Hello,

We equip and train police bomb disposal teams, and we need a tracked bomb disposal robot with an arm and claw. It should inspect, lift and carry suspect parcels while the operator stays well away. We expect to take 50 a year. This is premium equipment: reliability comes before price, but we don't want to pay for waste.

It travels in a van, so stowed it must fit within 1,100 mm long, 500 mm wide and 620 mm high. Four people lift it in, so it may weigh at most 110 kg. It should drive at 1 m/s or more, climb a 30° slope and get over a 100 mm kerb. Sooner or later someone will drive it into a wall at full speed, and it must drive away afterwards.

The arm must lift 5 kg at 1.2 m from the axis it swings round, and touch a parcel 2.2 m above the floor. The claw should take objects up to 170 mm across and keep hold of them if power fails. The operator needs a view of the claw, and another from at least 650 mm up.

Our tools clamp to MIL-STD-1913 rails: 21.2 mm wide, with 5.23 mm slots at 10.01 mm pitch. Some are fired electrically from the hand, and that circuit must not become live by mistake.

A call lasts up to four hours, in rain and dust, so we ask for IP65. The van gets as hot as 50 °C. The robot runs on 24 V and must charge from our 24 V supplies. Teams must be able to change the battery without tools.

A stop button must be within reach even when the robot is stowed. Pressing it, or losing the link to the operator, must stop all powered movement.

Regards,
Equipment purchasing

---

**What the calls demand**

1. **Load cases.** I budget 100 kg.
   - Slope: 30° takes 981 × 0.5 = 490 N, plus about 85 N of rolling drag.
   - Wall: at 1.22 m/s the robot carries 100 × 1.22² / 2 = 74 J. If tread, idler and structure give about 8 mm, the mean force is 9 kN, or 4.5 kN on each front idler.
   - Arm: the worst torque comes with 5 kg on a straight, level arm, although the brief asks for only 1.2 m.

**Folding a 2.2 m reach into a van**

2. **Three links, folded in a Z.** Two links would each need (2,200 − 335 − 443) / 2 = 711 mm, from a shoulder 335 mm up and with a 443 mm hand. Folded back from the shoulder at x = 742, with a 50 mm head end, they would reach 21 mm behind the tracks and cover the tail panel with its stop button. Links of 490, 589 and 580 mm end at x = 202, and the panel ends at 142. The price is one more drive and about 5 kg.

3. **Links side by side.** Links one and three lie left of the joint plane. Link two, the wrist and the shoulder housing lie right of it, so the links fold past each other.

4. **A folding mast.** A fixed camera at 650 mm would break the 620 mm stowed limit. The mast folds by hand through 87° and is held by a clamp lever. Raised, its camera axis is at 277 + 456 = 733 mm. A spring-loaded friction washer steadies it while unclamped, and a shock mount yields if it is struck.

**Tracks that have to survive a wall**

5. **Thick hull sides.** A folded 3 mm shell would give an M20 × 1.5 bogie pivot two turns of thread. Instead, two 14 mm 6061 plates carry the running gear. A bent 3 mm 5052 belly, a 6 mm deck and three cross frames close the box.

6. **Rocking bogies.** Four road wheels per track sit on two bogies that rock ±5°, so the track follows rough ground better than it would on fixed wheels. Each hub reaches out between its wheels, which puts the track's centre line between the middles of its two bushes.

7. **Acetal wheels.** They are light and don't rust. Their bearing seats are 0.2 mm tight, because acetal outgrows the bearing by 0.11 mm at 60 °C.

8. **Sprung idlers.** The spring gives about 35 N/mm × 12 mm = 420 N. In reverse, the rated drive alone pulls 30 / 0.083 = 361 N in both runs round the idler, so a recoil screw backs up the spring. In the wall case the 15 mm rod bends under 1.72 kN × 125 mm and 4.16 kN × 25 mm. Together that is 239 N m, or about 720 MPa. Rod and axle are therefore 42CrMo4, hardened, tempered and ground. But an elastic stop peaks at about twice its mean force: 1,440 MPa in the rod and 980 in the axle, where this steel yields at roughly 900.

**Holding 5 kg without play**

9. **Strain wave gears.** A planetary gear with 10 arcminutes of play at the elbow would let the claw move 1,612 × 0.0029 = 4.7 mm. Strain wave gears avoid this and leave a hollow centre for cables. Housed units don't fit the 102 mm heads, so catalogue gear sets are built into cartridges. A 4.5:1 belt and a 160:1 gear give 720:1.

10. **Torque at each axis.** Estimated masses are 5.2, 4.9 and 4.8 kg for the links and 4.9 kg for the hand. At the elbow, 5 × 1.60 + 4.9 × 1.32 + 4.8 × 0.92 + 4.9 × 0.35 = 20.6 kg m, or about 200 N m.

| Axis | Needs, N m | Gear rated / peak | Brake holds |
|---|---|---|---|
| Each track, 30° slope | 24 | 30 / 90 | spring-applied; at least 21 to be specified |
| Turret, 30° slope | 162 | 281 / 484 | 512 |
| Shoulder | 310 | 281 / 484 | 512 |
| Elbow | 200 | 140 / 229 | 352 |
| Second elbow | 100 | 140 / 229 | 208 |
| Wrist | 28 | 64 / 120 | 96 |
| Roll, 5 kg held 100 mm off axis | 5 | 14 / 21 | 16 |

   At 65% efficiency the shoulder motor gives 0.66 of its 0.75 N m, and the elbow motor 0.43 of 0.53. The elbow flange holds by friction: 8 screws × 18 kN × 0.15 × 23 mm = 500 N m. Crossed roller bearings carry the turret, shoulder, elbows and wrist, and a trunnion bearing supports the shoulder's far side. Without a roll brake, a stop could let an off-centre parcel turn over in the claw. A small spring-applied brake behind the roll motor therefore holds 0.03 × 294 × 52 / 28 = 16 N m. It is flat, 32 × 6 mm, and ends 3 mm short of the wrist's flange screws, so that they go straight in past it.

11. **Closed box links.** Each is a channel milled from 6061 plate with 3 mm walls and a 4 mm lid. The beam is 72 mm deep and 66 mm wide. At 310 N m it sees about 17 MPa, so stiffness and room for the drives set its size.

12. **A screw-driven claw.** The M10 screw has a lead angle of about 3°, so it holds without power. Cranks and push rods open the pads to 188 mm at their inner ends and 217 mm at the tips. At 3,200 N on the screw, the grip is about 125 N wide open. Holding 5 kg at a friction of 0.4 on two pads takes 61 N. The highly loaded fingers, cranks and rods are 7075.

**Power that stops and stays stopped**

13. **Battery and charging.** The pack stores 25.2 × 45 = 1,134 Wh. It drops onto a fixed plug under a lid with two hand latches. A built-in charger accepts 20 to 36 V.

14. **Stop circuit.** The button, or a watchdog fed only while the console answers, opens the contactor and removes the enable line. Without that line the track, arm and claw drives give no torque and the joint, roll and track brakes close, even if the contactor has welded. The mast's pan and tilt servos have no enable input and would stay live then, so the enable line must also switch their 5 A branch. Only a reset from the console restarts it.

15. **Firing.** The supply floats and is shorted until the enable line is live, a key is turned and the computer arms it.

16. **Cables inside.** An 8 mm trunk runs through the hollow gears over bell mouths. A slip ring serves the endlessly rolling claw. Only the leads of the mast, claw camera and floodlights run outside. Some similar board plugs carry different circuits, so their housings must be coded, each to fit only its own circuit's socket; the model doesn't show the plugs yet.

**Making fifty a year**

- Hull sides and links are routed from plate. Pockets are open on one side, with corners sized for cutters.
- Housings, joint covers and rails are milled, mostly in two set-ups.
- Flat lids, frames, deck and finger plates are laser-cut. Small and tapped holes follow in jigs.
- Wheels, axles, grips and tubes are turned. At 700 wheels and rollers a year, turning avoids a mould, in which their thick sections would sink.
- A diamond pin beside a dowel or pilot absorbs scatter in hole distance.
- Tracks, gears, motors, brakes, cameras, battery, radio and sockets are bought.

**Assembly and service**

1. Fit tail bar, eyes, nose frame and tray to the belly. Add sides, cross frames, electronics hatch and rear panel.
2. Fit handles, track drives, track controllers, bogies and idlers. Lay the tracks over sprockets and idlers, slide in the other wheels, let the springs tension the tracks and set the recoil screws.
3. Build the turret drive into the deck and close the hull. Fit battery and lid.
4. Add turret and shoulder, then each link with its drive, trunk, lid and covers.
5. Fit the hand and the mast. Zero the encoders, then test brakes and stop.

For service, the computer and power board drop out on the belly hatch. A draw screw pulls the idler back for a track change.

**Check against the brief**

- Stowed size: met, about 978 × 442 × 547 mm of 1,100 × 500 × 620.
- Mass: estimated at 100 kg, to be weighed. Four grips share it at 25 kg each.
- Speed: met if the motor turns at 4,490 rpm, which its order must name: 4,490 / 32 × 0.522 / 60 = 1.22 m/s.
- Slope: drive torque met, 24 of 30 N m; grip and balance to be tested.
- Kerb: the idler's tread starts 133 mm up, above the kerb; to be tested.
- Wall: not shown. At the peak force the idler's rod and axle would bend, and its anchor's diamond pin would press the aluminium at 360 MPa, past the 345 or so that it bears. They need more thickness or the idler more give, worked out and then tested.
- 5 kg at 1.2 m: met on peak torque, 196 of 229 N m, not on the elbow's rated torque. That 140 N m limits the average, so the duty cycle must be worked out; if it asks for more, the elbow needs a larger gear. I estimate 3,000 hours of full-load movement for its gear.
- Height reach: met, 2,437 mm against 2,200.
- Claw: opening met, 188 mm at the narrowest part of the pads. Wide open, each pad is splayed by 34°, so its hold on wide, round objects is missed. A 170 mm drum meets the pads at about 25°, and at a friction of 0.4 they let go beyond arctan 0.4 = 22°, so I expect it to slip out. The tips need parallel links that keep the pads facing each other, with grip, opening and the folded hand's room above link two worked out again, and the hold tested.
- Hold if power fails: provided by the self-locking screw; to be tested.
- Views: met, with a claw camera and the mast camera at 733 mm.
- Operator well away: radio and tether socket are fitted; the distance is to be asked of the buyer and the range tested.
- Rails: met, 21.2 mm wide with 5.23 mm slots at 10.01 mm; eight fitted, one of which holds the claw camera.
- Four hours: needs a mean draw below 283 W; to be tested.
- IP65: gaskets, O-rings, sealant and vents are provided; to be tested.
- 50 °C: wheel seats keep 0.2 − 0.11 = 0.09 mm at 60 °C, from which tolerances and creep have yet to be taken. The pack's maker must say if it may charge this hot; the rest is to be tested.
- 24 V charging: met on voltage, 20 to 36 V in and 29.4 V out. Full current takes 12 × 29.4 / 24 = 15 A plus losses; whether the buyer's supplies give that is to be asked.
- Battery without tools: met once the arm is off the lid; missed if it goes flat under the folded arm, until hand levers on the joint brakes let the team push the arm aside.
- Stop button within reach when stowed: met, the folded arm ends in front of it.
- Stop, link loss and firing safety: provided, except for the mast's servos if the contactor welds; to be tested.
- Price: not costed.

Weak spots that stay open:

- Stretched level to the side with 5 kg, the arm puts about 27 kg m beyond the track edge, against 80 × 0.22 = 18 kg m from the rest. Stretched forward it overbalances too, as the front road wheels stand just 37 mm ahead of the turret's axis. The computer therefore bars such poses. From the joint angles and its tilt sensor it reckons the centre of mass, with 5 kg in the claw and without. It stops the arm before that point passes the front or rear bogie pivots, which lie 76 mm inside the outer road wheels, or comes within 50 mm of a track's outer edge. The brief's lift stays allowed: with 5 kg 1.2 m ahead of the turret's axis, link one leaning back and the other links straight, arm and parcel put about 13 kg m ahead of the front pivots, against about 66 × 0.25 = 16 kg m from the hull. The limits are to be tested before release.
- The brakes have no hand release. With a flat battery, a supply on the charge socket has to move the arm off the lid. Nor can a hand caught between the links be freed without power. Each joint brake needs a sealed, recessed hand lever that springs shut when let go, used with the arm held up; the turret's brake hangs inside the hull, so its lever must work through a pull cable. The force to push the gears back is to be tested.
- At peak torque, the large gear's case pins press at 484 / 0.097 / 16 = 312 MPa, close to the aluminium's bearing yield strength of about 345 MPa. Screw friction has to help: at 8.3 kN a screw it carries all 484 N m, so the tightening torque must be set for that.
- The bogie plates hang to about 38 mm above the floor, below the 72 mm belly.

**What holds up the release**

The claw's parallel links, the brake levers, the idlers' mending for the wall and the enable line's switch for the mast's servos aren't yet in the model that follows. All four hold up its release.

design.py (build123d, millimetres) builds the pieces and their assembly, and ends with product, the parts list, where each made piece names the folder of its shop programs. Its other words: bodies: what moves as one, the first standing still; joins: how the copies of a body hold; joints: a tree, each at 0 in the pose drawn; stops: copies that meet at the end of a range; loops: pins that close a linkage; couples: gears, screws, belts and cables; rolls: how it runs on the floor; springs: their two ends; cables: drawn only; order: each copy with the way it comes from, and how far; show: about six seconds of the product at work; along: threaded on before the wire is fixed; yearly: how many are made in a year; spec: the ratings, loads, sizes and flows of such a product; drives: what moves each axis; tools: tool points with their payload. Part 1 of 6:

FILE: design.py
"""Tracked bomb disposal robot with a three-link arm, stowed. x forward from the rear of the tracks, y to the left, z up."""

import contextlib
import functools
import math

from build123d import *


def polar(r, angle, about=(0, 0)):
    return (about[0] + r * math.cos(math.radians(angle)), about[1] + r * math.sin(math.radians(angle)))


def ring(r, count, start=0, about=(0, 0)):
    return [polar(r, start + 360 * k / count, about) for k in range(count)]


def grid(xs, ys):
    return [(x, y) for x in xs for y in ys]


def corners(x, y, about=(0, 0)):
    return grid((about[0] - x, about[0] + x), (about[1] - y, about[1] + y))


def both(half):
    """A half outline above the x axis, followed by its mirror image."""
    return [*half, *((p[0], -p[1], *p[2:]) for p in reversed(half))]


# ---- Materials and finishes
AL, AL_SHEET, AL_HARD = "aluminium 6061-T6", "aluminium 5052-H32", "aluminium 7075-T6"
ALLOY_STEEL, MILD_STEEL, BRONZE, ACETAL, NYLON, FOAM = "alloy steel 42CrMo4", "mild steel S235", "phosphor bronze", "acetal (POM)", "PA6-GF30 V0", "foam"  # the foam is closed-cell EPDM
OLIVE, TAN, BLACK, CHARCOAL = "#5f5545 paint", "#85765c paint", "#111111 paint", "#2b2b2b paint"
BRIGHT, STEEL, DARK_STEEL, PLATED, GREY = "aluminium", "stainless steel", "blackened steel", "zinc steel", "#77787a paint"
BLACK_PLASTIC, RUBBER = "#101010 plastic", "black rubber"
COARSE = {3: 0.5, 4: 0.7, 5: 0.8, 6: 1, 8: 1.25, 10: 1.5, 12: 1.75}
CLEAR = {3: 3.4, 4: 4.5, 5: 5.5, 6: 6.6, 8: 9}
LEAD_IN, PRESS, TIGHT, BONDED, RUNNING = 0.5, 0.02, 0.05, 0.04, 0.05
CUTTER_R = 6.5  # inside corners of deep pockets
DIAMOND_LAND, DIAMOND_FLANK, DIAMOND_PLAY = 1 / 3, 30, 0.04  # a diamond pin's land as a share of its hole, its flanks' angle, its play

# ---- Tracks and wheels; side-view places are (x, z)
TRACK_Y, TRACK_W, CARCASS, TREAD_H, TREAD_L = 180, 80, 6, 10, 19
LUGS, TRACK_PITCH, LUG_L, LUG_H, LUG_LANE = 36, 58, 22, 11, (8, 18)  # 2088 along the cords, as is the way round the wheels
WINDOW_L, WINDOW_W = 32, 14
TREAD_LANES = ([(-40, -21), (-15, 15), (21, 40)], [(-40, -30), (-26, -10), (10, 26), (30, 40)])
SPROCKET, SPROCKET_TEETH, SPROCKET_W = (98, 109), 9, 76
SPROCKET_R = round(SPROCKET_TEETH * TRACK_PITCH / math.tau - CARCASS / 2, 2)
TOOTH_H, TOOTH_W, DRUM_R, DRUM_BORE = 9, 12, 68.5, 124
HUB_CAP_D, HUB_CAP_T, HUB_CAP_SCREWS = 100, 7, ring(40, 3)
TRACK_GEAR_L, TRACK_FLANGE_D, TRACK_FLANGE_SCREWS, SPROCKET_WEB = 70, 56, ring(21, 6, 30), 6.5
TRACK_GEAR_SCREWS = [polar(45, a) for a in (-25, 25, 90, 155, 205)]
TRACK_MOTOR_D, TRACK_MOTOR_L, TRACK_BRAKE_L, TRACK_RATIO = 60, 98, 24, 32
WHEEL_R, WHEEL_W, WHEEL_GROOVE_W, WHEEL_GROOVE_R, WHEEL_RECESS = 38, 72, 38, 26, 4
AXLE_D, AXLE_THREAD, AXLE_HOLE, WHEEL_BEARING = 12, 10, 10.1, (12, 28, 8, 17.1)
WHEEL_PRESS = 0.2  # acetal outgrows the bearing by 0.11 at 60 C
BOGIES, BOGIE_ARM, BOGIE_DROP, BOGIE_T, BOGIE_BACK = [(320, 95), (651, 95)], 76, 41, 10, [(84, -24), (44, -2)]
BOGIE_PIN_D, BOGIE_BUSH, BOGIE_GAP, BOGIE_SWING, BUFFER_D = 18, (20, 26, 12, 1), 1.5, 5, 20
PIVOT_THREAD, PIVOT_PITCH, PIVOT_COLLAR, PIVOT_FLATS = 20, 1.5, (30, 4), 27
BOGIE_HUB_D, BOGIE_HUB_FLANGE, BOGIE_HUB_Y, BOGIE_HUB_SCREWS = 30, (52, 5), 190, corners(14.5, 15)
DAMPER_FOOT, DAMPER_EYE_W = (36, -20), 9.6
ROLLERS, ROLLER_SCREWS = [(244, 167), (729, 187)], ring(17.5, 3, 10)
IDLER_ANCHOR, IDLER_ANGLE, IDLER_REACH, IDLER_TRAVEL = (766, 121), 22.5, 173, (-8, 6)
IDLER = polar(IDLER_REACH, IDLER_ANGLE, IDLER_ANCHOR)
IDLER_ROD_D, IDLER_ROD_OUT, IDLER_BLOCK_H, IDLER_FLANGE_T, IDLER_PIN = 15, 29, 42, 11, 6
IDLER_SPRING = dict(wire=4, outer=24, active_coils=9, free_length=82, fitted_length=70)
IDLER_SEAT, IDLER_BARREL_D, IDLER_BLOCK_L = 48, 30, 14
RECOIL, RECOIL_SCREW, RECOIL_PITCH, RECOIL_SCREW_L, DRAW_SCREW = 6, 18, 1.5, 7, (6, 20)
# A wall met at full speed puts 4.5 kN on each idler: 720 MPa in its hardened rod, 490 in its axle, 140 in the slider's arm and on the anchor's dowel, 180 on its diamond pin.
IDLER_BEARING, IDLER_ARM_T, IDLER_DOWEL, IDLER_DOWEL_OUT, IDLER_DOWELS = (15, 28, 7, 19.2), 20, (8, 16), 7, both([(0, 27)])
IDLER_SCREWS = [polar(29.5, a - IDLER_ANGLE) for a in (135, 225, 315)]

# ---- Hull
HULL_Y, SIDE_T, SIDE_POCKET, BELLY_T, DECK_T, PANEL_T, TRAY_T = 126, 14, 4, 3, 6, 4, 5
HULL_IN, SIDE_MID = HULL_Y - SIDE_T, HULL_Y - SIDE_T / 2
TAIL_X, NOSE_X, FLOOR_Z, SIDE_TOP, TAIL_TOP, CHIN, BROW, BELLY_BEND = 48, 812, 75, 200, 156, 24, 26, 3
DECK_Z, PANEL_ANGLE = SIDE_TOP + DECK_T, 25
PANEL_L = (SIDE_TOP - TAIL_TOP) / math.sin(math.radians(PANEL_ANGLE))
DECK_X = (polar(PANEL_L, PANEL_ANGLE, (TAIL_X, 0))[0], NOSE_X - BROW)
BELLY_LINE = [(TAIL_X, TAIL_TOP), (TAIL_X, FLOOR_Z), (NOSE_X - CHIN, FLOOR_Z), (NOSE_X, FLOOR_Z + CHIN), (NOSE_X, SIDE_TOP - BROW), (NOSE_X - BROW, SIDE_TOP)]
FLOOR_SCREWS_X, TAIL_SCREWS_Z, NOSE_SCREWS_Z = (160, 215, 365, 486, 606, 695, 760), (109, 143), (139,)
DECK_SCREWS_X, PANEL_SCREWS = (152, 225, 310, 395, 486, 575, 640, 700, 755), grid((18, 88), (-SIDE_MID, SIDE_MID))
SIDE_POCKETS = [
    [(158, 90), (178, 90), (184, 107), (208, 107), (216, 90), (234, 90), (234, 141), (158, 120)], [(158, 134), (222, 152), (222, 174), (158, 174)], [(254, 90), (290, 90), (296, 110), (254, 144)],
    [(268, 186), (268, 150), (304, 122), (336, 122), (402, 156), (402, 186)], [(350, 90), (386, 90), (386, 132), (346, 110)],
    [(570, 186), (570, 156), (635, 122), (660, 122), (660, 186)], [(586, 90), (622, 90), (626, 110), (586, 132)],
    [(684, 90), (718, 90), (718, 140), (684, 106)], [(684, 186), (684, 124), (710, 152), (710, 186)]]
BLANKING_SCREWS = [(728, 139), (796, 92), (785, 83)]  # they close the threads for a front accessory
# Cross frames: x of the rear face, thickness, heights of the screws through the sides
REAR_FRAME, TURRET_FRAME, NOSE_FRAME = (196, 8, (98, 160)), (668, 8, (136, 160, 184)), (800, 12, (111, 160))
FIN_PLATE, FIN_PLATE_L, FIN_PLATE_H, FIN_PLATE_T, FIN_PITCH, FIN_SLOT = (485.5, 146), 150, 100, 11.5, 6.5, 3
FIN_SCREWS, BADGE, DAMPER_HEAD = corners(66, 30) + corners(31, 43.5), (53, 28), (75, 3)
CONTROLLER, CONTROLLER_SCREWS = (100, 60, 30), corners(45, 24)
FIN_SEAL, SEAL_CORD, SEAL_GROOVE = (116, 75, 10), 2.5, (3.4, 1.9)
TAIL_BAR_SCREWS = grid((-30, 30), [148]) + grid((-12, 12), [112])
EYE_Y, EYE_T, EYE_D, FRONT_EYE_SCREWS, REAR_EYE_SCREWS = 94, 10, 20, (118, 152), (118, 144)
HANDLE_T, GRIP_D, GRIP_L, HANDLE_SCREWS, HANDLE_TIP = 8, 30, 80, [(-8, 10), (10, -3)], (132, 104)
HANDLE_FEET, HANDLE_BOLT, HANDLE_BOLT_HEAD, HANDLE_RECESS = [(786, 182), (174, 184)], (8, 12, 6), 2.5, 1  # the low heads stay 3.5 off the tracks, which float 1
BATTERY_X, BATTERY, LID_X, LID_W, LID_H, LID_CHAMFER = 366, (300, 164, 128), (201, 531), 196, 26.5, 12
FOAM_T, GASKET_T = 2, 1.4  # a gasket as cut and as squeezed
LID_Z, LID_TOP_T, LID_GROOVE_X, LID_LANES, TONGUE = DECK_Z + GASKET_T, 5, 430, (-51, -17, 17, 51), (12.5, 80, 5)
BAR_POSTS_X, BAR_Y, BAR_Z, BAR_D, BAR_X, POST = (255, 368), -74, 268, 13, (241, 385), (12, 18)
LATCH_Y, LATCH_W, LATCH_SEAT, LATCH_SCREWS_X = 45, 18, 2, (164, 176)
CATCH_X, CATCH_DEPTH, LID_RIB = 221, 4, (6, 150, 2.5)
TRAY_X, TRAY_SCREWS, TAIL_BAR_T = (136, 784), grid((146, 330, 510), (-102, 102)), 8
HATCH_X, HATCH_Y, HATCH_FLANGE, HATCH_GASKET_W = (542, 756), 88, 18, 7
HATCH_SCREWS = grid((548, 615, 683, 750), (-100, 100)) + grid((HATCH_X[0] - 12, HATCH_X[1] + 12), (-60, 0, 60))
# Rear panel: places along its slope and across it
STOP_AT, ISOLATOR_AT, REAR_CAMERA_AT, RED_AT, BLUE_AT, MAST_SOCKET_AT = (76, -32), (76, -80), (76, 48), (86, 8), (50, 8), (86, 92)
ARMING_KEY_AT = (46, 92)
PANEL_HOLE, SMALL_PANEL_HOLE, FRONT_CAMERA_Z = 22.3, 16.3, 138
HULL_VENT_AT, HULL_VENT, HULL_VENT_PITCH = (176, 0), 12, 1.5  # on the deck, between the latches

# ---- Electronics
JOINT_BOARD, JOINT_BOARD_HOLES, BOARD_T, SPACER_H = (66, 54), corners(27, 21), 1.6, 8
POWER_BOARD, POWER_BOARD_HOLES, POWER_BOARD_AT = (90, 170), corners(39, 79), (590, 0)
SERVO, SERVO_HOLES = (52, 44, 16), [(-21, 0), (21, 0)]
COMPUTER, COMPUTER_AT, COMPUTER_HOLES = (56, 110, 36), (726, -31), corners(22, 49)
RADIO, RADIO_AT, RADIO_HOLES = (56, 48, 26), (353, 0), [(-22, 0), (22, 0)]  # in the mast head
CONTACTOR_AT, FUSE_AT, SWITCHGEAR_HOLES = (164, -44), (164, 44), [(0, -30), (0, 30)]
LOGIC_FUSE_AT, CHARGE_FUSE_AT, LOGIC_FUSE_HOLES = (168, -92), (168, 92), [(-20, 0), (20, 0)]
BATTERY_PLUG, PLUG_HOLES, PLUG_TONGUE_W = (36, 60, 24), both([(0, 36)]), 92
PLUG_AT = (BATTERY_X + (BATTERY_PLUG[0] - BATTERY[0]) / 2, 0)
CHARGER, CHARGER_AT, CHARGER_HOLES = (96, 40, 20), (0, 176), [(-54, 0), (54, 0)]  # on the rear frame
RESISTOR, RESISTOR_AT, RESISTOR_HOLES = (58, 40, 24), (752, 160), [(-36, 0), (36, 0)]  # inside each hull side
SAFETY_BOARD, SAFETY_BOARD_AT, SAFETY_BOARD_HOLES, SAFETY_BOARD_EYE = (160, 64), (0, 137), grid((-72, 0, 72), (-26.5, 26.5)), 12  # on the nose frame
SAFETY_PLUGS = {"drive rail": (58, 14), "right resistor": (56, -20), "left resistor": (70, -12), "logic rail": (-72, 14), "stop button": (-71, 2), "contactor": (-71, -12), "computer": (-14, -25),
                "right track": (-61, 26), "left track": (-51, 26), "arm": (-21, 26), "arming": (-11, 26)}
FRAME_CARDS = [(-44, 110), (44, 110)]

# ---- Arm axes and link sections. In a link's frame z runs outward from the joint plane.
TURRET_X, TURRET_Z, JOINT_Y = 690, 256, 18
SHOULDER, ELBOW, ELBOW_2, WRIST = (742, 335), (252, 345), (832, 450), (252, 450)
LINK_1 = (SHOULDER[0] - ELBOW[0], ELBOW[1] - SHOULDER[1])
LINK_2 = (ELBOW_2[0] - ELBOW[0], ELBOW_2[1] - ELBOW[1])
LINK_3 = (ELBOW_2[0] - WRIST[0], 0)
GAP, FLOOR, FLANGE_FLOOR, GEAR_SEAT, LEDGE, RIM, LID_T, WALL = 2, 5, 10, 12, 45, 64, 4, 3
LID_TOP, PILOT = RIM + LID_T, 2
BEAM, HEAD_H, HEAD_END, HEAD_FLAT, HEAD_NOSE, HEAD_L, HEAD_RUN = 36, 51, 50, 17, 18, 97, 104
HEAD = [(-HEAD_END, HEAD_NOSE), (-HEAD_FLAT, HEAD_H), (HEAD_L, HEAD_H)]
HEAD_SCREWS, BOSS_R, BEAM_SCREW = both([(-44, 16), (-13, 46.5), (87, 46.5)]), 4.3, 32
HUB_H, HUB_FLAT, HUB_SCREWS = 52, 22, [(-47.5, 0), (0, 47.5), (0, -47.5)]
CRANK_TOP, CRANK_LOW = [(256, 36), (445, 106), (492, 156)], [(228, -36), (464, 54)]
LINK_2_SCREWS = [(171, 32), (171, -32), (256, 31.6), (256, -21), (337, 61.7), (337, 9.8), (416, 91), (416, 40)]
COVER_H, COVER_TOP, COVER_CHAMFER, COVER_NOTCH, COVER_LAND, COVER_WALL = 33, 4, 6, (72, 22), 8, 4.5
SOCKET_Z, SOCKET_WALL, LARGE_SOCKET, SMALL_SOCKET = 33, 6, 16, 12
SILL_W, SILLS_X = 9, {"one": 190, "two": 120, "three": 250}
BOARD_RELIEF = (74, 32, 2)  # in the sills, under the joint board's solder pins
# Accessory rails to MIL-STD-1913
RAIL_W, RAIL_NECK, RAIL_BASE, RAIL_H, RAIL_SLOT, RAIL_PITCH, RAIL_SCREW_Y = 21.2, 15.6, 3, 14.6, 5.23, 10.01, 16  # the screw heads lie 9.4 under the top, clear of any clamp
RAIL_GAUGE_W, RAIL_GAUGE_H, RAIL_GAUGE_DEPTH = 19, 2.74, 4.17  # the dovetail is 19 wide where its flanks are 2.74 apart, down to 4.17 under the top
LONG_RAIL, SHORT_RAIL, RAIL_END = 93, 65, 9.5
LINK_1_RAIL, LINK_2_RAIL, LINK_3_RAILS, TOP_RAIL_Z = (290, LINK_1[1]), (173, 0), (189, 386), 31

# ---- Joint drives: flat motor, HTD 3M belt, strain wave gear, brake and encoder
SMALL = dict(name="25", d=85, flange=60, screw=5, circle=74, out_screw=8, out_circle=46, tube=21, motor=60, motor_l=38, brake=64, rated=140, peak=229, kind="", centres=76,
             plate_screws=both([(50, 33), (72, 39)]), plate=both([(45, 44), (79, 44), (79, 30), (100, 20)]))
LARGE = dict(name="32", d=110, flange=80, screw=6, circle=97, out_screw=8, out_circle=60, tube=25, motor=68, motor_l=38, brake=72, rated=281, peak=484, kind="Large ", centres=94,
             plate_screws=both([(71, 32), (124, 29)]), plate=both([(58, 37), (129, 35)]))
LIGHT = {**SMALL, **dict(name="20", d=70, flange=50, screw=4, circle=62, out_screw=5, out_circle=38, motor=50, motor_l=28, brake=62, rated=64, peak=120)}
HEAVY = {**SMALL, "brake": 70}  # the first elbow
GEAR_RATIO, GEAR_TOP, GEAR_SCREWS, GEAR_SINK, DOWEL, DOWEL_L, CASE_PIN_L = 160, 48, 8, 6, 5, 5.5, 8
INPUT_TOP, TUBE_WALL, TUBE_FOOT, TUBE_TOP = 79.5, 1.5, 4, 83
GUIDE_D, GUIDE_T, GUIDE_WALL, GUIDE_PLAY, GUIDE_R, GUIDE_L, GUIDE_SCREWS = 68, 1.5, 1, 0.3, 3, 8, ring(28, 2, 120)
MOTOR_PILOT, MOTOR_SHAFT, MOTOR_SCREWS, PLATE_T, MOTOR_WELL = 22, 8, ring(20, 3), 3, (133, 0)
BELT_PITCH, BELT_W, BELT_T, PULLEY_Z, PULLEY_W, LARGE_TEETH, SMALL_TEETH = 3, 9, 1.4, 50.5, 11.5, 72, 16
BRAKE_H, BRAKE_SCREWS, SHIELD_T, SPIGOT_H, ENCODER_D, ENCODER_H = 10.5, ring(28, 3, 90), 1.5, 1.5, 64, 4
CABLE_HOLE, CABLE_HOLE_D, WELL_HOLE_D, BUSH_FLANGE = (58, 28), 16, 25, 1.5
LID_DOWEL, LINK_DOWELS = (4, 10), both([(26, 46)])

# ---- Turret. The plinth's frame has z down and x to the rear; the housing's is a side view about the shoulder.
PLINTH_R, PLINTH_L, PLINTH_STEP, SPIGOT_R, SPIGOT = 78, 153, 4.5, 65, (142, 48)
PLINTH_FOOT = TURRET_Z - DECK_Z
PLINTH_SCREWS = [polar(72, a) for a in (100, 153, 207, 260)] + both([(60, 68), (136, 60)])
PLINTH_LID_SCREWS, PLINTH_COVER_SCREWS, PLINTH_COVER_T = both([polar(60.3, 130), (136, 42)]), both([(90, 58), (120, 52), (144, 36)]), 2
BASE_T, BASE_X, BASE_TONGUE, CHEEK_Y, CHEEK_T, CHEEK_SCREWS_X = 16, (-84, 80), (43, 46), 112, 8, (-40, -10, 20)
TURRET_AXIS, TURRET_FOOT = TURRET_X - SHOULDER[0], TURRET_Z + GAP - SHOULDER[1]
TURRET_OUTLINE = [(-136, TURRET_FOOT), (28, TURRET_FOOT), (60, -49), (60, 38), (36, 61.5), (-20, 61.5), (-160, 8), (-168, -3)]
TURRET_COVER_FRONT, SHOULDER_MOTOR_ANGLE, TURRET_BOLTS_X, TURRET_BOLT_SEAT = 45, 190, (-113, 16), 55
TURRET_COVER_SCREWS, TONGUE_SCREWS_X, TURRET_LID_SCREWS = [(-157, 3), (-76, 35), (-128, -71), (3, -71), (30, 55)], (-86, -70), [(53, 35), (52, -42)]
TURRET_DOWEL, TURRET_DOWELS_X, CHEEK_DOWEL, CHEEK_DOWELS_X = (8, 24), (-127, 5), (5, 16), (-25, 5)
PLINTH_LID_DOWELS, TURRET_LID_DOWELS = both([polar(60.3, 90)]), [(-45, 45), (30, -62)]
TURRET_WELL, TURRET_RAIL, SIDE_CAMERA, SIDE_CAMERA_SCREWS = (-49, -52), (-104, -12), (-32, -63), corners(19, 7)
FRONT_SOCKETS_Y, REAR_SOCKETS, TURRET_COVER_H, TURRET_COVER_TOP = (-24, -1, 22), (24, 56), COVER_H + 1, 6
LAMP_AT, LAMP_H, LAMP_CAP, LAMP_OUT, LAMP_SCREWS = (-7, 16), 108, 10, 31, grid((-22, 22), (-38, 22))
BRACKET_T, BRACKET_W, BRACKET_REACH = 3, 60, 46
LAMP_LEAD_HOLES, LAMP_GROMMET_D, SIDE_CAMERA_HOLE = [(-56, 20), (TURRET_WELL[0], -56)], 7, (-41, -57)
TRUNNION_BEARING, TRUNNION_DOWEL, TRUNNION_DOWELS, LAMP_SPIGOT = (20, 32, 7, 23.8), (4, 16), both([polar(47.5, 135)]), (30, 2)

# ---- Wrist and claw. The claw's frame lies on the roll axis, x as in the wrist's.
WRIST_L, WRIST_WALL, WRIST_RIM, ROLL_Y, ROLL_Z = 145, 14, 80, 18, 43
WRIST_SCREWS = both([(-44, 16), (-13, 46.5), (78, 46.5), (139, 46.5)])
WRIST_RAIL_X, WRIST_DRIVER, WRIST_DRIVER_HOLES = 48, (50, 0), corners(23, 16)
TERMINAL_SCREWS, TERMINAL_POSTS, TERMINAL_H, TERMINAL_SOCKETS = grid((-14, 7), (-35, 35)), [(1, -19.5), (1, 0), (1, 19.5)], 18, (-9, 9)
COLLAR_D, COLLAR_L, NOSE_L, NOSE_SCREWS = 62, 22, 15, grid((-24, 24), (-58, -32)) + grid((-22, 22), [27])
NOSE_DOWEL, NOSE_DOWELS, PINION_BEARING = (4, 12), grid((-26.5, 26.5), [-20]), (12, 8)
ROLL_BEARING, ROLL_MODULE, ROLL_TEETH, PINION_TEETH, ROLL_GEAR_W = (40, 52, 7, 44.2), 1, 52, 28, 8
ROLL_CENTRES = ROLL_MODULE * (ROLL_TEETH + PINION_TEETH) / 2
ROLL_MOTOR_D, ROLL_MOTOR_L, ROLL_MOTOR_SCREWS, GRIP_MOTOR_D, GRIP_MOTOR_L, GRIP_MOTOR_SCREWS = 36, 100, ring(14, 4, 45), 32, 100, ring(13, 4, 45)
ROLL_MOTOR_PILOT, GRIP_MOTOR_PILOT = 16, 18
ROLL_BRAKE = (32, 6)  # a longer one would stand in the way of the wrist's flange screws
SLIP_RING_X, SLIP_RING_FOOT_X, SLIP_RING_STUB = (24, 48), 40, (8, 6)
SLIP_RING_SCREWS = grid([SLIP_RING_FOOT_X], (ROLL_Y - 17, ROLL_Y + 17))
CLAW_X, SPINDLE_END, CLAW_T, CLAW_PLATE_T, CLAW_NOSE = 168, 181, 46, 4, 251
CLAW_OUTLINE = both([(CLAW_X, 46), (204, 49), (224, 34), (226, 22), (CLAW_NOSE, 22, 2)])
CLAW_SCREWS, SPINDLE_SCREW_X = both([(176, 41), (178, 27), (218, 27), (244, 15)]), 174.5
CRANK_PIVOT, CRANK_PIN, FINGER_PIVOT, FINGER_PIN = (198, 32), (223, 47), (257, 32), (265, 49)
CRANK_SHAFT_D, CRANK_SQUARE, CRANK_T, CRANK_PLAY, PIN_D = 12, 8, 6, 0.3, 6
LEVER_L, LEVER_ANGLE, LEVER_NOSE, LEVER_W, KEY, GRIP_STROKE, LEAD_SCREW = 20, -104, 8, 21.6, (4, 20), 9.9, 10
SHAFT_SEAL, SHAFT_SEAL_W, CRANK_BUSH, CLAW_BOSS_D, FINGER_PAD = 1.2, 1.6, (14, 20, 12, 1), 24, (26, 2)
FINGER_HOLES, CHEEK_HOLE = [(367, 32), (408, 18.5), (427, 11)], (290, 49.5)
FINGER_T, CHEEK_PLATE_T, FINGER_TIP, FINGER_GAP, FINGER_SCREWS, KNUCKLE_SCREWS_Y = 12, 6, 443, 0.2, [(328, 48), (332, 36), (344, 32)], (-16, 16)
KNUCKLE_BOSS, KNUCKLE_FILLET = (41, FINGER_T + 2 * CHEEK_PLATE_T), 2.2

# ---- Mast, folded forward over the left track. Its frame has x along it and z toward the loudspeaker's face.
MAST_HINGE, MAST_Y, MAST_LEAN, MAST_FOLD = (137, 277), 166, 3, 87
MAST_BRACKET_T, MAST_PIN_D, MAST_CLAMP_X, MAST_CLAMP_TOP, MAST_STOP_R, MAST_STOP_ANGLE, MAST_STOP_PIN = 12, 30, -25, 19, 20.5, -50, 6
KNUCKLE_R, MAST_D, SPRING_X, MAST_TUBE_X, MAST_HEAD_X, MAST_HEAD = 25, 46, (60, 94), (94, 217), (219, 394), (100, 64)
MAST_SEAM, MAST_SEAM_D = (124, 126), MAST_D - 1
MAST_HEAD_LID_T, MAST_HEAD_SCREWS, MAST_STUD, MAST_STUD_LOCKS = 3, grid((225, 388), (-44, 44)), 12, [(46, 0), (52, 0)]
SPEAKER_X, SPEAKER_D, SPEAKER_HOLE, SPEAKER_SCREWS, MAST_CAMERA_X, MAST_CAMERA_SCREWS = 301, 92, 70, ring(41, 4, 45), 368, corners(9, 19)
FORK_T, FORK_W, FORK_GAP, TILT_X, FORK_SCREWS, TILT_SCREWS = 4, 36, 100, 456, corners(22, 10), ring(12, 3)
PAN_SERVO_D, PAN_SERVO_L, PAN_SHAFT, WHIP_AT = 40, 50, 16, (37, -35)


# ---- The list of pieces
PIECES, MAKERS, THREADS, MAKING = {}, {}, {}, []


def piece(name, **entry):
    """Enters a piece in the list; its function runs once."""
    def enter(function):
        @functools.cache
        def make():
            MAKING.append(name)
            part = function()
            MAKING.pop()
            return part
        PIECES[name], MAKERS[name], THREADS[name], make.piece = entry, make, [], name
        return make
    return enter


def made(name, material, finish, **more):
    return piece(name, folder=name.lower().replace(" ", "_"), material=material, finish=finish, **more)


def bought(name, sold_as, finish, grams=None, **more):
    return piece(name, bought=sold_as, finish=finish, **({"grams": grams} if grams else {}), **more)


# ---- Sketches
def outline(points, r=0):
    """A polygon; a corner is rounded by its third number, or else by r."""
    with BuildSketch() as sketch:
        Polygon(*[p[:2] for p in points], align=None)
        for p in points:
            if radius := p[2] if len(p) > 2 else r:
                fillet(sketch.vertices().sort_by_distance((*p[:2], 0))[0], radius)
    return sketch.sketch


def box(x0, x1, y0, y1, r=0):
    return outline([(x0, y0), (x1, y0), (x1, y1), (x0, y1)], r)


def plate(length, width, r=0, at=(0, 0)):
    return box(at[0] - length / 2, at[0] + length / 2, at[1] - width / 2, at[1] + width / 2, r)


def discs(d, points=((0, 0),)):
    with BuildSketch() as sketch:
        with Locations(*points):
            Circle(d / 2)
    return sketch.sketch


def hexagon(across_flats):
    return outline(ring(across_flats / math.sqrt(3), 6))


def slot(a, b, width):
    with BuildSketch() as sketch:
        with Locations(((a[0] + b[0]) / 2, (a[1] + b[1]) / 2)):
            SlotCenterToCenter(math.dist(a, b), width, rotation=math.degrees(math.atan2(b[1] - a[1], b[0] - a[0])))
    return sketch.sketch


def wrap(circles):
    """The straight runs of a band round circles (x, y, r) that are listed anticlockwise."""
    runs = []
    for a, b in zip(circles, circles[1:] + circles[:1]):
        out = math.degrees(math.atan2(b[1] - a[1], b[0] - a[0]) - math.acos((a[2] - b[2]) / math.dist(a[:2], b[:2])))
        runs.append((polar(a[2], out, a), polar(b[2], out, b), out))
    return runs


def band(circles, grow=0):
    """The area inside such a band."""
    circles = [(x, y, r + grow) for x, y, r in circles]
    runs = wrap(circles)
    with BuildSketch() as sketch:
        with BuildLine():
            for circle, before, run in zip(circles, runs[-1:] + runs, runs):
                ThreePointArc(before[1], polar(circle[2], before[2] + (run[2] - before[2]) % 360 / 2, circle), run[0])
                Line(*run[:2])
        make_face()
    return sketch.sketch


def offset_faces(face, by):
    return [Face(wire) for wire in face.outer_wire().offset_2d(by).wires()]


def grown(area, by):
    """An area offset outward, or inward if by is negative."""
    with BuildSketch() as sketch:
        add([f for face in area.faces() for f in offset_faces(face, by)])
    return sketch.sketch


def rounded(area, r, wanted):
    """Rounds the corners whose inner angle is wanted."""
    faces = []
    for face in area.faces():
        angle = lambda v: 10 * sum(face.is_inside((*polar(0.2, a + 1, (v.X, v.Y)), 0)) for a in range(0, 360, 10))
        sharp = [v for v in face.vertices() if wanted(angle(v))]
        faces.append(face.fillet_2d(r, sharp) if sharp else face)
    return Sketch(faces)


def milled(area, r=CUTTER_R):
    """A pocket's outline as a cutter leaves it."""
    return rounded(area, r, lambda angle: angle < 170)


def blended(area, r=CUTTER_R):
    """An outer outline as a cutter leaves it."""
    return rounded(area, r, lambda angle: angle > 190)


def cleared(area, r=CUTTER_R):
    """The part of an area that a cutter of radius r can clear."""
    return Sketch() + [grown(core, r) for face in area.faces() for core in offset_faces(face, -r)]


def flatted(d, flat):
    return discs(d) - box(flat, d, -d, d)


def diamond(hole):
    """The section of a diamond pin for that hole: two lands bear along y, and along x it is relieved."""
    r, half_land, slope = (hole - DIAMOND_PLAY) / 2, hole * DIAMOND_LAND / 2, math.tan(math.radians(DIAMOND_FLANK))
    tip = math.sqrt(r ** 2 - half_land ** 2) + half_land / slope
    return discs(2 * r) & outline([(tip * slope, 0), (0, tip), (-tip * slope, 0), (0, -tip)])


def gear_outline(module, teeth, turn=0, backlash=0.1):
    """Involute teeth of 20 degrees, the first at the angle turn."""
    pitch, pressure = module * teeth / 2, math.radians(20)
    base, tip, root = pitch * math.cos(pressure), pitch + module, pitch - 1.25 * module
    involute = lambda r: math.tan(a := math.acos(min(base / r, 1))) - a
    half = lambda r: math.degrees((math.pi * module - 2 * backlash) / 4 / pitch + involute(pitch) - involute(r))
    radii = [root + (tip - root) * k / 4 for k in range(5)]
    return outline([polar(r, turn + 360 * k / teeth + way * half(r)) for k in range(teeth) for way in (-1, 1) for r in radii[::-way]])


# ---- Features, used inside BuildPart. "on" is the plane whose x, y and z the sizes are in.
ALONG_X, ALONG_Y = Plane.YZ, Plane.ZX  # their (x, y) are (y, z) and (z, x)


def edge_face(point, angle):
    """An upright face through a point that looks toward that angle; its y is the piece's z."""
    return Plane((*point, 0), x_dir=(*polar(1, angle + 90), 0), z_dir=(*polar(1, angle), 0))


def pad(area, z0, z1, on=Plane.XY, mode=Mode.ADD):
    extrude(on.offset(z0) * area, amount=z1 - z0, dir=on.z_dir, mode=mode)


def pocket(area, z0, z1, on=Plane.XY):
    pad(area, z0, z1, on, Mode.SUBTRACT)


def drill(points, d, z0, z1, on=Plane.XY):
    pocket(discs(d, points), z0, z1, on)


def turn(profile, on=Plane.XY, mode=Mode.ADD):
    """Revolves (radius, z) corners about the plane's z."""
    revolve(Plane(on.origin, x_dir=on.x_dir, z_dir=-on.y_dir) * outline(profile), Axis(on.origin, on.z_dir), mode=mode)


def seat(d, mouth, floor, on=Plane.XY, at=(0, 0)):
    """A bore with a lead-in at its mouth."""
    down = math.copysign(LEAD_IN, floor - mouth)
    turn([(0, mouth), (d / 2 + LEAD_IN, mouth), (d / 2, mouth + down), (d / 2, floor), (0, floor)], on.shift_origin(on.from_local_coords((*at, 0))), Mode.SUBTRACT)


def thread(d, z0, z1, male=True, pitch=None, on=Plane.XY, at=(0, 0)):
    """Lists a thread; it is drawn plain, at its major diameter."""
    ends = [[round(v, 3) for v in on.from_local_coords((*at, z))] for z in (z0, z1)]
    THREADS[MAKING[-1]].append({"male": male, "d": d, "pitch": pitch or COARSE[d], "from": ends[0], "to": ends[1]})


def tap(points, d, mouth, end, on=Plane.XY, through=False, pitch=None):
    """Tapped holes; a blind one is drilled two pitches deeper."""
    pitch = pitch or COARSE[d]
    drill(points, d, *sorted((mouth, end)), on)
    if not through:
        drill(points, d - pitch, *sorted((end, end + math.copysign(2 * pitch, end - mouth))), on)
    for point in points:
        thread(d, mouth, end, False, pitch, on, point)


def mirrored(make):
    """The other hand of a piece."""
    original = make()
    THREADS[MAKING[-1]] += [{**t, **{end: [t[end][0], -t[end][1], t[end][2]] for end in ("from", "to")}} for t in THREADS[make.piece]]
    with BuildPart() as part:
        add(mirror(original, about=Plane.XZ, mode=Mode.PRIVATE))
    return part.part


def turned(profile):
    with BuildPart() as part:
        turn(profile)
    return part.part


def tube(bore, d, z0, z1):
    return [(bore / 2, z0), (d / 2, z0), (d / 2, z1), (bore / 2, z1)]


# ---- Standard parts
def screw_part(kind, d, length):
    with BuildPart() as part:
        shank = [(0, -length), (0.39 * d, -length), (d / 2, 0.12 * d - length), (d / 2, 0)]
        if kind == "Cap":
            r = {3: 5.5, 4: 7, 5: 8.5, 6: 10, 8: 13}[d] / 2
            turn([*shank, (r, 0), (r, 0.9 * d), (0.9 * r, d), (0, d)])
            pocket(hexagon({3: 2.5, 4: 3, 5: 4, 6: 5, 8: 6}[d]), 0.45 * d, d)
        elif kind == "Button":
            r, h = {3: 5.7, 4: 7.6, 5: 9.5, 6: 10.5, 8: 14}[d] / 2, 0.55 * d
            turn([*shank, (r, 0), (r, 0.15 * h), (0.9 * r, 0.4 * h), (0.7 * r, 0.75 * h), (0.45 * r, h), (0, h)])
            pocket(hexagon({3: 2, 4: 2.5, 5: 3, 6: 4, 8: 5}[d]), 0.3 * h, h)
        elif kind == "Hex":
            turn([*shank, (0, 0)])
            pad(hexagon({6: 10}[d]), 0, {6: 4}[d])
        else:
            turn([*shank, (0, 0)])
            pocket(hexagon(d / 2), -d / 2, 0)
    return part.part


def screw(kind, d, length):
    name, standard = f"{kind} screw M{d}x{length}", {"Cap": "ISO4762", "Button": "ISO7380", "Hex": "ISO4017", "Set": "ISO4026"}[kind]
    if name not in PIECES:
        finish, grade = (PLATED, {"material": ALLOY_STEEL}) if kind == "Cap" else (STEEL, {})  # cap screws are class 10.9 with zinc flake, the others stainless
        bought(name, f"{standard} M{d}x{length}", finish, **grade)(lambda: screw_part(kind, d, length))
    return name


def dowel(d, length):
    name = f"Dowel {d}x{length}"
    if name not in PIECES:
        bought(name, f"ISO2338 {d}x{length}", STEEL)(lambda: turned(tube(0, d, 0, length)))
    return name


def diamond_pin(d, length, head):
    """Its round shank stands on z = 0, and is pressed in so that the pin cannot turn."""
    def make():
        with BuildPart() as part:
            pad(discs(d + PRESS), 0, length - head)
            pad(diamond(d), length - head, length)
        return part.part
    name = f"Diamond pin {d}x{length}"
    if name not in PIECES:
        bought(name, f"diamond locating pin {d} x {length}, hardened and ground, shank r6, head {d - DIAMOND_PLAY:g} x {head:g}", STEEL, material="stainless steel 420")(make)
    return name


def bearing(number, sizes, grams=(None, None)):
    """A sealed ball bearing as its two rings."""
    bore, d, width, split = sizes
    sold_as = f"BEARING {number}" if not grams[0] else f"sealed ball bearing {number}, {bore} x {d} x {width}"
    bought(f"Bearing {number} inner", sold_as, STEEL, grams[0])(lambda: turned(tube(bore, split, 0, width)))
    bought(f"Bearing {number} outer", sold_as, DARK_STEEL, grams[1])(lambda: turned(tube(split + 0.1, d, 0, width)))


def shoulder_screw(d, length, size, low_head=None):
    """ISO 7379, or the same with a low head; the shoulder stands on z = 0."""
    def make():
        with BuildPart() as part:
            head, tip, top = 0.8 * d, -1.5 * size, length + (low_head or 0.7 * d)
            turn([(0, tip), (size / 2, tip), (size / 2, 0), (d / 2 - 0.02, 0), (d / 2 - 0.02, length), (head, length), (head, top - 0.6), (head - 0.6, top), (0, top)])
            pocket(hexagon(d / 2), top - 0.4 * d, top)
            thread(size, 0, tip)
        return part.part
    kind = f"with a head {low_head} high" if low_head else "ISO 7379"
    bought(f"Shoulder screw {d}x{length}", f"shoulder screw {kind}, {d} x {length}, M{size}", STEEL, material="stainless steel 304")(make)


def lock_nut(d, across_flats, height, collar_d, top):
    def make():
        with BuildPart() as part:
            pad(hexagon(across_flats), 0, height)
            pad(discs(collar_d), height, top)
            drill([(0, 0)], d, 0, top)
        return part.part
    bought(f"Lock nut M{d}", f"ISO7040 M{d}", STEEL)(make)


def panel_nut(d):
    def make():
        with BuildPart() as part:
            pad(hexagon(d + 5), 0, 4)
            tap([(0, 0)], d, 0, 4, through=True, pitch=1)
        return part.part
    bought(f"Panel nut M{d}", f"panel nut M{d} x 1", STEEL, material="brass")(make)


bearing(6001, WHEEL_BEARING)
bearing(6902, IDLER_BEARING)
bearing(6804, TRUNNION_BEARING)
bearing(6808, ROLL_BEARING, (14, 19))
shoulder_screw(6, 10, 5)
shoulder_screw(*HANDLE_BOLT, HANDLE_BOLT_HEAD)
lock_nut(8, 13, 6.8, 12, 9.2)
lock_nut(10, 16, 8.4, 15, 11.4)
panel_nut(22)
panel_nut(16)


# ======== Hull. The sides and what hangs on them are drawn in side view, z outward from the side's outer face.
def bogie_stops(pivot):
    """The middles of the rear and the front buffer. Each stands over a wheel, where the bogie's back meets it at full swing."""
    (x0, z0), (x1, z1) = BOGIE_BACK
    normal = math.atan2(x0 - x1, z1 - z0)
    reach, swung = x1 * math.cos(normal) + z1 * math.sin(normal) + BUFFER_D / 2, normal + math.radians(BOGIE_SWING)
    return [(pivot[0] + way * BOGIE_ARM, pivot[1] + round((reach - BOGIE_ARM * math.cos(swung)) / math.sin(swung), 2)) for way in (-1, 1)]


def moved(points, to, angle=0):
    """Points turned about the origin and then shifted."""
    return [polar(math.hypot(*p[:2]), math.degrees(math.atan2(p[1], p[0])) + angle, to) for p in points]


def handle_screws(rear):
    return moved([(-x if rear else x, z) for x, z in HANDLE_SCREWS], HANDLE_FEET[rear])


def handle_tip(rear):
    return moved([(-HANDLE_TIP[0] if rear else HANDLE_TIP[0], HANDLE_TIP[1])], HANDLE_FEET[rear])[0]


def frame_screws(frame):
    return [(frame[0] + frame[1] / 2, z) for z in frame[2]]


@made("Hull side right", AL, OLIVE)
def make_hull_side_right():
    with BuildPart() as part:
        pad(outline([BELLY_LINE[0], *[(*p, BELLY_BEND) for p in BELLY_LINE[1:-1]], BELLY_LINE[-1], (DECK_X[0], SIDE_TOP)]), -SIDE_T, 0)
        for shape in SIDE_POCKETS:
            pocket(outline(shape, 4.5), -SIDE_POCKET, 0)
        pocket(plate(CONTROLLER[0] + 8, CONTROLLER[1] + 8, CUTTER_R, FIN_PLATE), -SIDE_T, 0)
        seat(TRACK_MOTOR_D + 0.2, 0, -SIDE_T, at=SPROCKET)
        tap(moved(TRACK_GEAR_SCREWS, SPROCKET) + moved(IDLER_SCREWS, IDLER_ANCHOR, IDLER_ANGLE), 6, 0, -SIDE_T, through=True)
        drill(moved(IDLER_DOWELS, IDLER_ANCHOR, IDLER_ANGLE), IDLER_DOWEL[0], IDLER_DOWEL_OUT - IDLER_DOWEL[1], 0)
        tap(moved(RESISTOR_HOLES, RESISTOR_AT), 4, -SIDE_T, 8 - SIDE_T)
        fitted = HANDLE_T - HANDLE_BOLT[1] - 0.2
        drill(handle_screws(0) + handle_screws(1), HANDLE_BOLT[0], fitted, 0)
        tap(handle_screws(0) + handle_screws(1), HANDLE_BOLT[2], fitted, -SIDE_T, through=True)
        tap(moved(FIN_SCREWS, FIN_PLATE), 5, 0, -SIDE_T, through=True)
        tap(BLANKING_SCREWS, 5, 0, -9.5)
        tap(ROLLERS, AXLE_THREAD, 0, -SIDE_T, through=True)
        tap(BOGIES, PIVOT_THREAD, 0, -SIDE_T, through=True, pitch=PIVOT_PITCH)
        tap([p for pivot in BOGIES for p in bogie_stops(pivot)], 8, 0, -SIDE_T, through=True)
        drill([p for frame in (REAR_FRAME, TURRET_FRAME, NOSE_FRAME) for p in frame_screws(frame)], CLEAR[5], -SIDE_T, 0)
        mid = -SIDE_T / 2
        tap([(x, mid) for x in FLOOR_SCREWS_X], 4, 0, -9, edge_face((0, FLOOR_Z), -90))
        tap([(-z, mid) for z in TAIL_SCREWS_Z], 4, 0, -9, edge_face((TAIL_X, 0), 180))
        tap([(z, mid) for z in NOSE_SCREWS_Z], 4, 0, -9, edge_face((NOSE_X, 0), 0))
        tap([(-x, mid) for x in DECK_SCREWS_X], 5, 0, -11.5, edge_face((0, SIDE_TOP), 90))
        tap([(-s, mid) for s, y in PANEL_SCREWS if y > 0], 4, 0, -9.5, edge_face(BELLY_LINE[0], 90 + PANEL_ANGLE))
    return part.part


@made("Hull side left", AL, OLIVE)
def make_hull_side_left():
    return mirrored(make_hull_side_right)

def bent_strip(line, t, r):
    """The section of sheet that is bent to the left along a line, which is its inner face."""
    heads = [math.degrees(math.atan2(b[1] - a[1], b[0] - a[0])) for a, b in zip(line, line[1:])]
    outer = [polar(t, heads[0] - 90, line[0])]
    for point, before, after in zip(line[1:], heads, heads[1:]):
        half = (after - before) % 360 / 2
        outer.append((*polar(t / math.cos(math.radians(half)), before + half - 90, point), r + t))
    outer.append(polar(t, heads[-1] - 90, line[-1]))
    return outline([*outer, line[-1], *[(*p, r) for p in line[-2:0:-1]], line[0]])


def hatch_outline(wider=0):
    """The service opening in the floor tray."""
    return box(HATCH_X[0] - wider, HATCH_X[1] + wider, -HATCH_Y - wider, HATCH_Y + wider, 6 + max(wider, 0) / 2)


@made("Belly", AL_SHEET, OLIVE)
def make_belly():
    """Tail, floor and nose in one sheet."""
    with BuildPart() as part:
        pad(bent_strip(BELLY_LINE, BELLY_T, BELLY_BEND), -HULL_Y, HULL_Y, Plane.XZ)
        rows, eyes = (-SIDE_MID, SIDE_MID), (-EYE_Y, EYE_Y)
        drill(grid(FLOOR_SCREWS_X, rows) + TRAY_SCREWS, CLEAR[4], FLOOR_Z - BELLY_T, FLOOR_Z)
        pocket(hatch_outline(HATCH_FLANGE), FLOOR_Z - BELLY_T, FLOOR_Z)
        drill(grid(rows, TAIL_SCREWS_Z) + TAIL_BAR_SCREWS, CLEAR[4], TAIL_X - BELLY_T, TAIL_X, ALONG_X)
        drill(grid(eyes, REAR_EYE_SCREWS), CLEAR[6], TAIL_X - BELLY_T, TAIL_X, ALONG_X)
        drill(grid(rows, NOSE_SCREWS_Z), CLEAR[4], NOSE_X, NOSE_X + BELLY_T, ALONG_X)
        drill(grid(eyes, FRONT_EYE_SCREWS), CLEAR[6], NOSE_X, NOSE_X + BELLY_T, ALONG_X)
        drill([(0, FRONT_CAMERA_Z)], PANEL_HOLE, NOSE_X, NOSE_X + BELLY_T, ALONG_X)
    return part.part


def frame_taps(frame):
    """The tapped holes in a cross frame's two edges; the frame is drawn in (y, z), its thickness forward."""
    for way in (-1, 1):
        tap([(way * z, frame[1] / 2) for z in frame[2]], 5, 0, -12, edge_face((way * HULL_IN, 0), 90 - 90 * way))


FRAME_FOOT = FLOOR_Z + TRAY_T + 0.5


@made("Rear frame", AL, BRIGHT)
def make_rear_frame():
    with BuildPart() as part:
        pad(box(-HULL_IN, HULL_IN, FRAME_FOOT, SIDE_TOP - 0.5, 2), 0, REAR_FRAME[1])
        pocket(box(-106, -10, 116, 150, 8) + box(10, 106, 116, 150, 8) + box(-24, 24, 87, 109, 8), 0, REAR_FRAME[1])
        tap(moved(CHARGER_HOLES, CHARGER_AT), 4, 0, REAR_FRAME[1], through=True)
        frame_taps(REAR_FRAME)
    return part.part


@made("Turret frame", AL, BRIGHT)
def make_turret_frame():
    with BuildPart() as part:
        pad(outline([(-HULL_IN, FRAME_FOOT), (HULL_IN, FRAME_FOOT), (HULL_IN, SIDE_TOP), (84, SIDE_TOP), (84, 140, 12), (-84, 140, 12), (-84, SIDE_TOP), (-HULL_IN, SIDE_TOP)], 2), 0, TURRET_FRAME[1])
        drill([(-96, 121), (96, 121)], 16, 0, TURRET_FRAME[1])
        tap([p for card in FRAME_CARDS for p in moved(JOINT_BOARD_HOLES + SERVO_HOLES, card)], 3, 0, TURRET_FRAME[1], through=True)
        frame_taps(TURRET_FRAME)
    return part.part


@made("Nose frame", AL, BRIGHT)
def make_nose_frame():
    with BuildPart() as part:
        pad(box(-HULL_IN, HULL_IN, 104, 170, 2), 0, NOSE_FRAME[1])
        pocket(box(-74, 74, 117, 158, 10), 0, NOSE_FRAME[1])
        drill(grid((-EYE_Y, EYE_Y), FRONT_EYE_SCREWS), CLEAR[6], 0, NOSE_FRAME[1])
        tap(moved(SAFETY_BOARD_HOLES, SAFETY_BOARD_AT), 3, 0, 7)
        frame_taps(NOSE_FRAME)
    return part.part


@made("Tail bar", AL, BRIGHT)
def make_tail_bar():
    """Backs the tail sheet and spreads the pull of the rear eyes to the sides."""
    with BuildPart() as part:
        pad(box(0.5 - HULL_IN, HULL_IN - 0.5, 106, TAIL_TOP - 2, 2), 0, TAIL_BAR_T)
        pocket(box(-74, 74, 118, 142, 10), 0, TAIL_BAR_T)
        drill(grid((-EYE_Y, EYE_Y), REAR_EYE_SCREWS), CLEAR[6], 0, TAIL_BAR_T)
        tap(TAIL_BAR_SCREWS, 4, 0, TAIL_BAR_T, through=True)
    return part.part


@made("Floor tray", AL_SHEET, BRIGHT)
def make_floor_tray():
    """Locates the battery over its plug, which stands on a tongue; carries the switchgear and frames the belly hatch."""
    with BuildPart() as part:
        pad(box(*TRAY_X, -HULL_IN + 2, HULL_IN - 2, 6), 0, TRAY_T)
        tongue = box(TRAY_X[0], PLUG_AT[0] + BATTERY_PLUG[0] / 2, -PLUG_TONGUE_W / 2, PLUG_TONGUE_W / 2, 4)
        pocket(plate(BATTERY[0] + 1, BATTERY[1] + 1, 6, (BATTERY_X, 0)) - tongue + hatch_outline(), 0, TRAY_T)
        tap(TRAY_SCREWS + HATCH_SCREWS + moved(SWITCHGEAR_HOLES, CONTACTOR_AT) + moved(SWITCHGEAR_HOLES, FUSE_AT), 4, TRAY_T, 0, through=True)
        tap(moved(LOGIC_FUSE_HOLES, LOGIC_FUSE_AT) + moved(LOGIC_FUSE_HOLES, CHARGE_FUSE_AT) + moved(PLUG_HOLES, PLUG_AT), 4, TRAY_T, 0, through=True)
    return part.part


@made("Belly hatch", AL, OLIVE)
def make_belly_hatch():
    """Flush with the belly. It drops out with the power board and computer, and leads their heat outside."""
    with BuildPart() as part:
        pad(hatch_outline(HATCH_FLANGE - 0.5), -BELLY_T, 0)
        pocket(hatch_outline(HATCH_GASKET_W + 0.5), -GASKET_T, 0)
        pad(hatch_outline(-0.5), -GASKET_T, TRAY_T)
        pocket(plate(60, 110, 10, POWER_BOARD_AT), 0, TRAY_T)
        drill(HATCH_SCREWS, CLEAR[4], -BELLY_T, 0)
        tap(moved(COMPUTER_HOLES, COMPUTER_AT), 4, TRAY_T, 0)
        tap(moved(POWER_BOARD_HOLES, POWER_BOARD_AT), 3, TRAY_T, -0.2)
    return part.part


@made("Hatch gasket", FOAM, RUBBER)
def make_hatch_gasket():
    with BuildPart() as part:
        pad(hatch_outline(HATCH_GASKET_W) - hatch_outline(), 0, FOAM_T)
    return part.part


def spigot_outline():
    return blended(discs(2 * SPIGOT_R) + box(0, SPIGOT[0], -SPIGOT[1], SPIGOT[1], 8))


def bay_outline():
    return plate(BATTERY[0] + 6, BATTERY[1] + 6, 8, (BATTERY_X, 0))


@made("Deck", AL_SHEET, OLIVE)
def make_deck():
    with BuildPart() as part:
        pad(box(*DECK_X, -HULL_Y, HULL_Y), 0, DECK_T)
        pocket(bay_outline() + Pos(TURRET_X, 0) * Rot(0, 0, 180) * grown(spigot_outline(), 0.4), 0, DECK_T)
        drill(grid(DECK_SCREWS_X, (-SIDE_MID, SIDE_MID)), CLEAR[5], 0, DECK_T)
        drill(moved(PLINTH_SCREWS, (TURRET_X, 0), 180), CLEAR[6], 0, DECK_T)
        tap(grid(LATCH_SCREWS_X, (-LATCH_Y, LATCH_Y)), 4, DECK_T, 0, through=True)
        tap([HULL_VENT_AT], HULL_VENT, DECK_T, 0, through=True, pitch=HULL_VENT_PITCH)
    return part.part


@bought("Hull vent", "screw-in membrane vent M12 x 1.5 with O-ring, 4 l/min at 70 mbar, IP67", "#5f5545 plastic", 2, material="PA6")
def make_hull_vent():
    """Hull and arm breathe through it, so that warmth and height neither load the battery lid nor draw water past the seals."""
    with BuildPart() as part:
        turn([(0, -DECK_T), (HULL_VENT / 2, -DECK_T), (HULL_VENT / 2, 0), (7, 0), (7, 6), (0, 6)])
        pad(hexagon(16), 0, 4)
        thread(HULL_VENT, 0, -DECK_T, pitch=HULL_VENT_PITCH)
    return part.part


@made("Rear panel", AL_SHEET, OLIVE)
def make_rear_panel():
    with BuildPart() as part:
        pad(box(0, PANEL_L, -HULL_Y, HULL_Y), 0, PANEL_T)
        drill(PANEL_SCREWS, CLEAR[4], 0, PANEL_T)
        drill([STOP_AT, ISOLATOR_AT, REAR_CAMERA_AT], PANEL_HOLE, 0, PANEL_T)
        drill([RED_AT, BLUE_AT, MAST_SOCKET_AT, ARMING_KEY_AT], SMALL_PANEL_HOLE, 0, PANEL_T)
    return part.part


def seam_bead(name, corner, *ends):
    """Fills the V where two sheets meet; ends: thickness and direction of their end faces."""
    def make():
        with BuildPart() as part:
            pad(outline([corner, *[polar(t, angle, corner) for t, angle in ends]]), -HULL_Y, HULL_Y, Plane.XZ)
        return part.part
    bought(name, "bead of seam sealant", "#5f5545 plastic", 2, material="silicone")(make)


seam_bead("Tail bead", BELLY_LINE[0], (PANEL_T, 90 + PANEL_ANGLE), (BELLY_T, 180))
seam_bead("Deck bead", (DECK_X[0], SIDE_TOP), (DECK_T, 90), (PANEL_T, 90 + PANEL_ANGLE))
seam_bead("Nose bead", BELLY_LINE[-1], (BELLY_T, 45), (DECK_T, 90))


@made("Finned plate", AL, OLIVE)
def make_finned_plate():
    """Heat sink of a track controller; its two ears hold the dampers."""
    ears = [(-DAMPER_HEAD[0], DAMPER_HEAD[1]), DAMPER_HEAD]
    with BuildPart() as part:
        pad(blended(plate(FIN_PLATE_L, FIN_PLATE_H, 10) + discs(13, ears)), 0, FIN_PLATE_T)
        slots = []
        for k in range(-8, 9):
            x = k * FIN_PITCH
            start = (BADGE[1] + 3) * math.sqrt(1 - (x / (BADGE[0] + 3)) ** 2) + 1
            end = FIN_PLATE_H / 2 - (14 if min(abs(x - sx) for sx, _ in FIN_SCREWS) < 7 else 4)
            slots += [slot((x, way * start), (x, way * end), FIN_SLOT + 0.2) for way in (-1, 1)]
        pocket(Sketch() + slots, FIN_PLATE_T - 4, FIN_PLATE_T)
        with BuildSketch() as badge:
            Ellipse(*BADGE)
        pocket(badge.sketch, FIN_PLATE_T - 1, FIN_PLATE_T)
        drill(FIN_SCREWS, CLEAR[5], 0, FIN_PLATE_T)
        tap(ears, 5, FIN_PLATE_T, 0, through=True)
        tap(CONTROLLER_SCREWS, 3, 0, 4.5)
        pocket(grown(plate(*FIN_SEAL), SEAL_GROOVE[0] / 2) - grown(plate(*FIN_SEAL), -SEAL_GROOVE[0] / 2), 0, SEAL_GROOVE[1])
    return part.part


@bought("Plate seal", "O-ring 114 x 2.5", RUBBER, 2, material="rubber NBR")
def make_plate_seal():
    with BuildPart() as part:
        with BuildSketch(ALONG_X) as cord:
            with Locations((FIN_SEAL[1] / 2, 0)):
                Circle(SEAL_CORD / 2)
        sweep(cord.sketch, plate(*FIN_SEAL).face().outer_wire())
    return part.part


@made("Front eye", AL, OLIVE)
def make_front_eye():
    """Drawn from the nose's outer face."""
    with BuildPart() as part:
        pad(outline([(0, 100, 0), (44, 126), (44, 152), (34, 160), (14, 164), (14, 179), (44, 206), (44, 227), (36, 234), (16, 234), (7, 226), (7, 208), (0, 198)], 3), 0, EYE_T)
        drill([(26, 139), (26, 216)], EYE_D - 2, 0, EYE_T)
        tap([(-z, EYE_T / 2) for z in FRONT_EYE_SCREWS], 6, 0, -12, edge_face((0, 0), 180))
    return part.part


@made("Rear eye", AL, OLIVE)
def make_rear_eye():
    """Drawn from the tail's outer face."""
    centre = (2, 195)
    with BuildPart() as part:
        pad(outline([(0, 104, 0), (0, 174), *[polar(20, a, centre) for a in (-45 - 22.5, -22.5, 22.5, 67.5, 112.5, 157.5)], (-16.5, 110), (-10, 104)], 2), 0, EYE_T)
        drill([centre], EYE_D, 0, EYE_T)
        tap([(z, EYE_T / 2) for z in REAR_EYE_SCREWS], 6, 0, -11, edge_face((0, 0), 0))
    return part.part


HANDLE_FOOT = [(-20, 60, 6), (-20, 0, 3), (-2, -11), (18, -11), (18, 20), (14, 42, 8)]


@made("Handle arm", AL, BLACK)
def make_handle_arm():
    (x, y), knee = HANDLE_TIP, [(68, 80), (49, 104)]
    shape = outline([*HANDLE_FOOT, (*knee[0], 12), (x, y - 8, 0), (x, y + 10, 0), (*knee[1], 12)], 3)
    recesses = cleared((grown(shape, -5) & box(-20, x - GRIP_D / 2 - 3, 48, 120)) - slot(*knee, 8), 3.2)
    with BuildPart() as part:
        pad(blended(shape + discs(GRIP_D, [HANDLE_TIP]), 3.2), 0, HANDLE_T)
        for z in (0, HANDLE_T - HANDLE_RECESS):
            pocket(recesses, z, z + HANDLE_RECESS)
        drill(HANDLE_SCREWS, HANDLE_BOLT[0], 0, HANDLE_T)
        drill([HANDLE_TIP], CLEAR[8], 0, HANDLE_T)
    return part.part


GRIP_SEAT = 12
GRIP_PROFILE = [(CLEAR[8] / 2, 0), (GRIP_D / 2, 0), (GRIP_D / 2, GRIP_L - 2), (GRIP_D / 2 - 2, GRIP_L), (9, GRIP_L), (9, GRIP_L - GRIP_SEAT), (CLEAR[8] / 2, GRIP_L - GRIP_SEAT)]
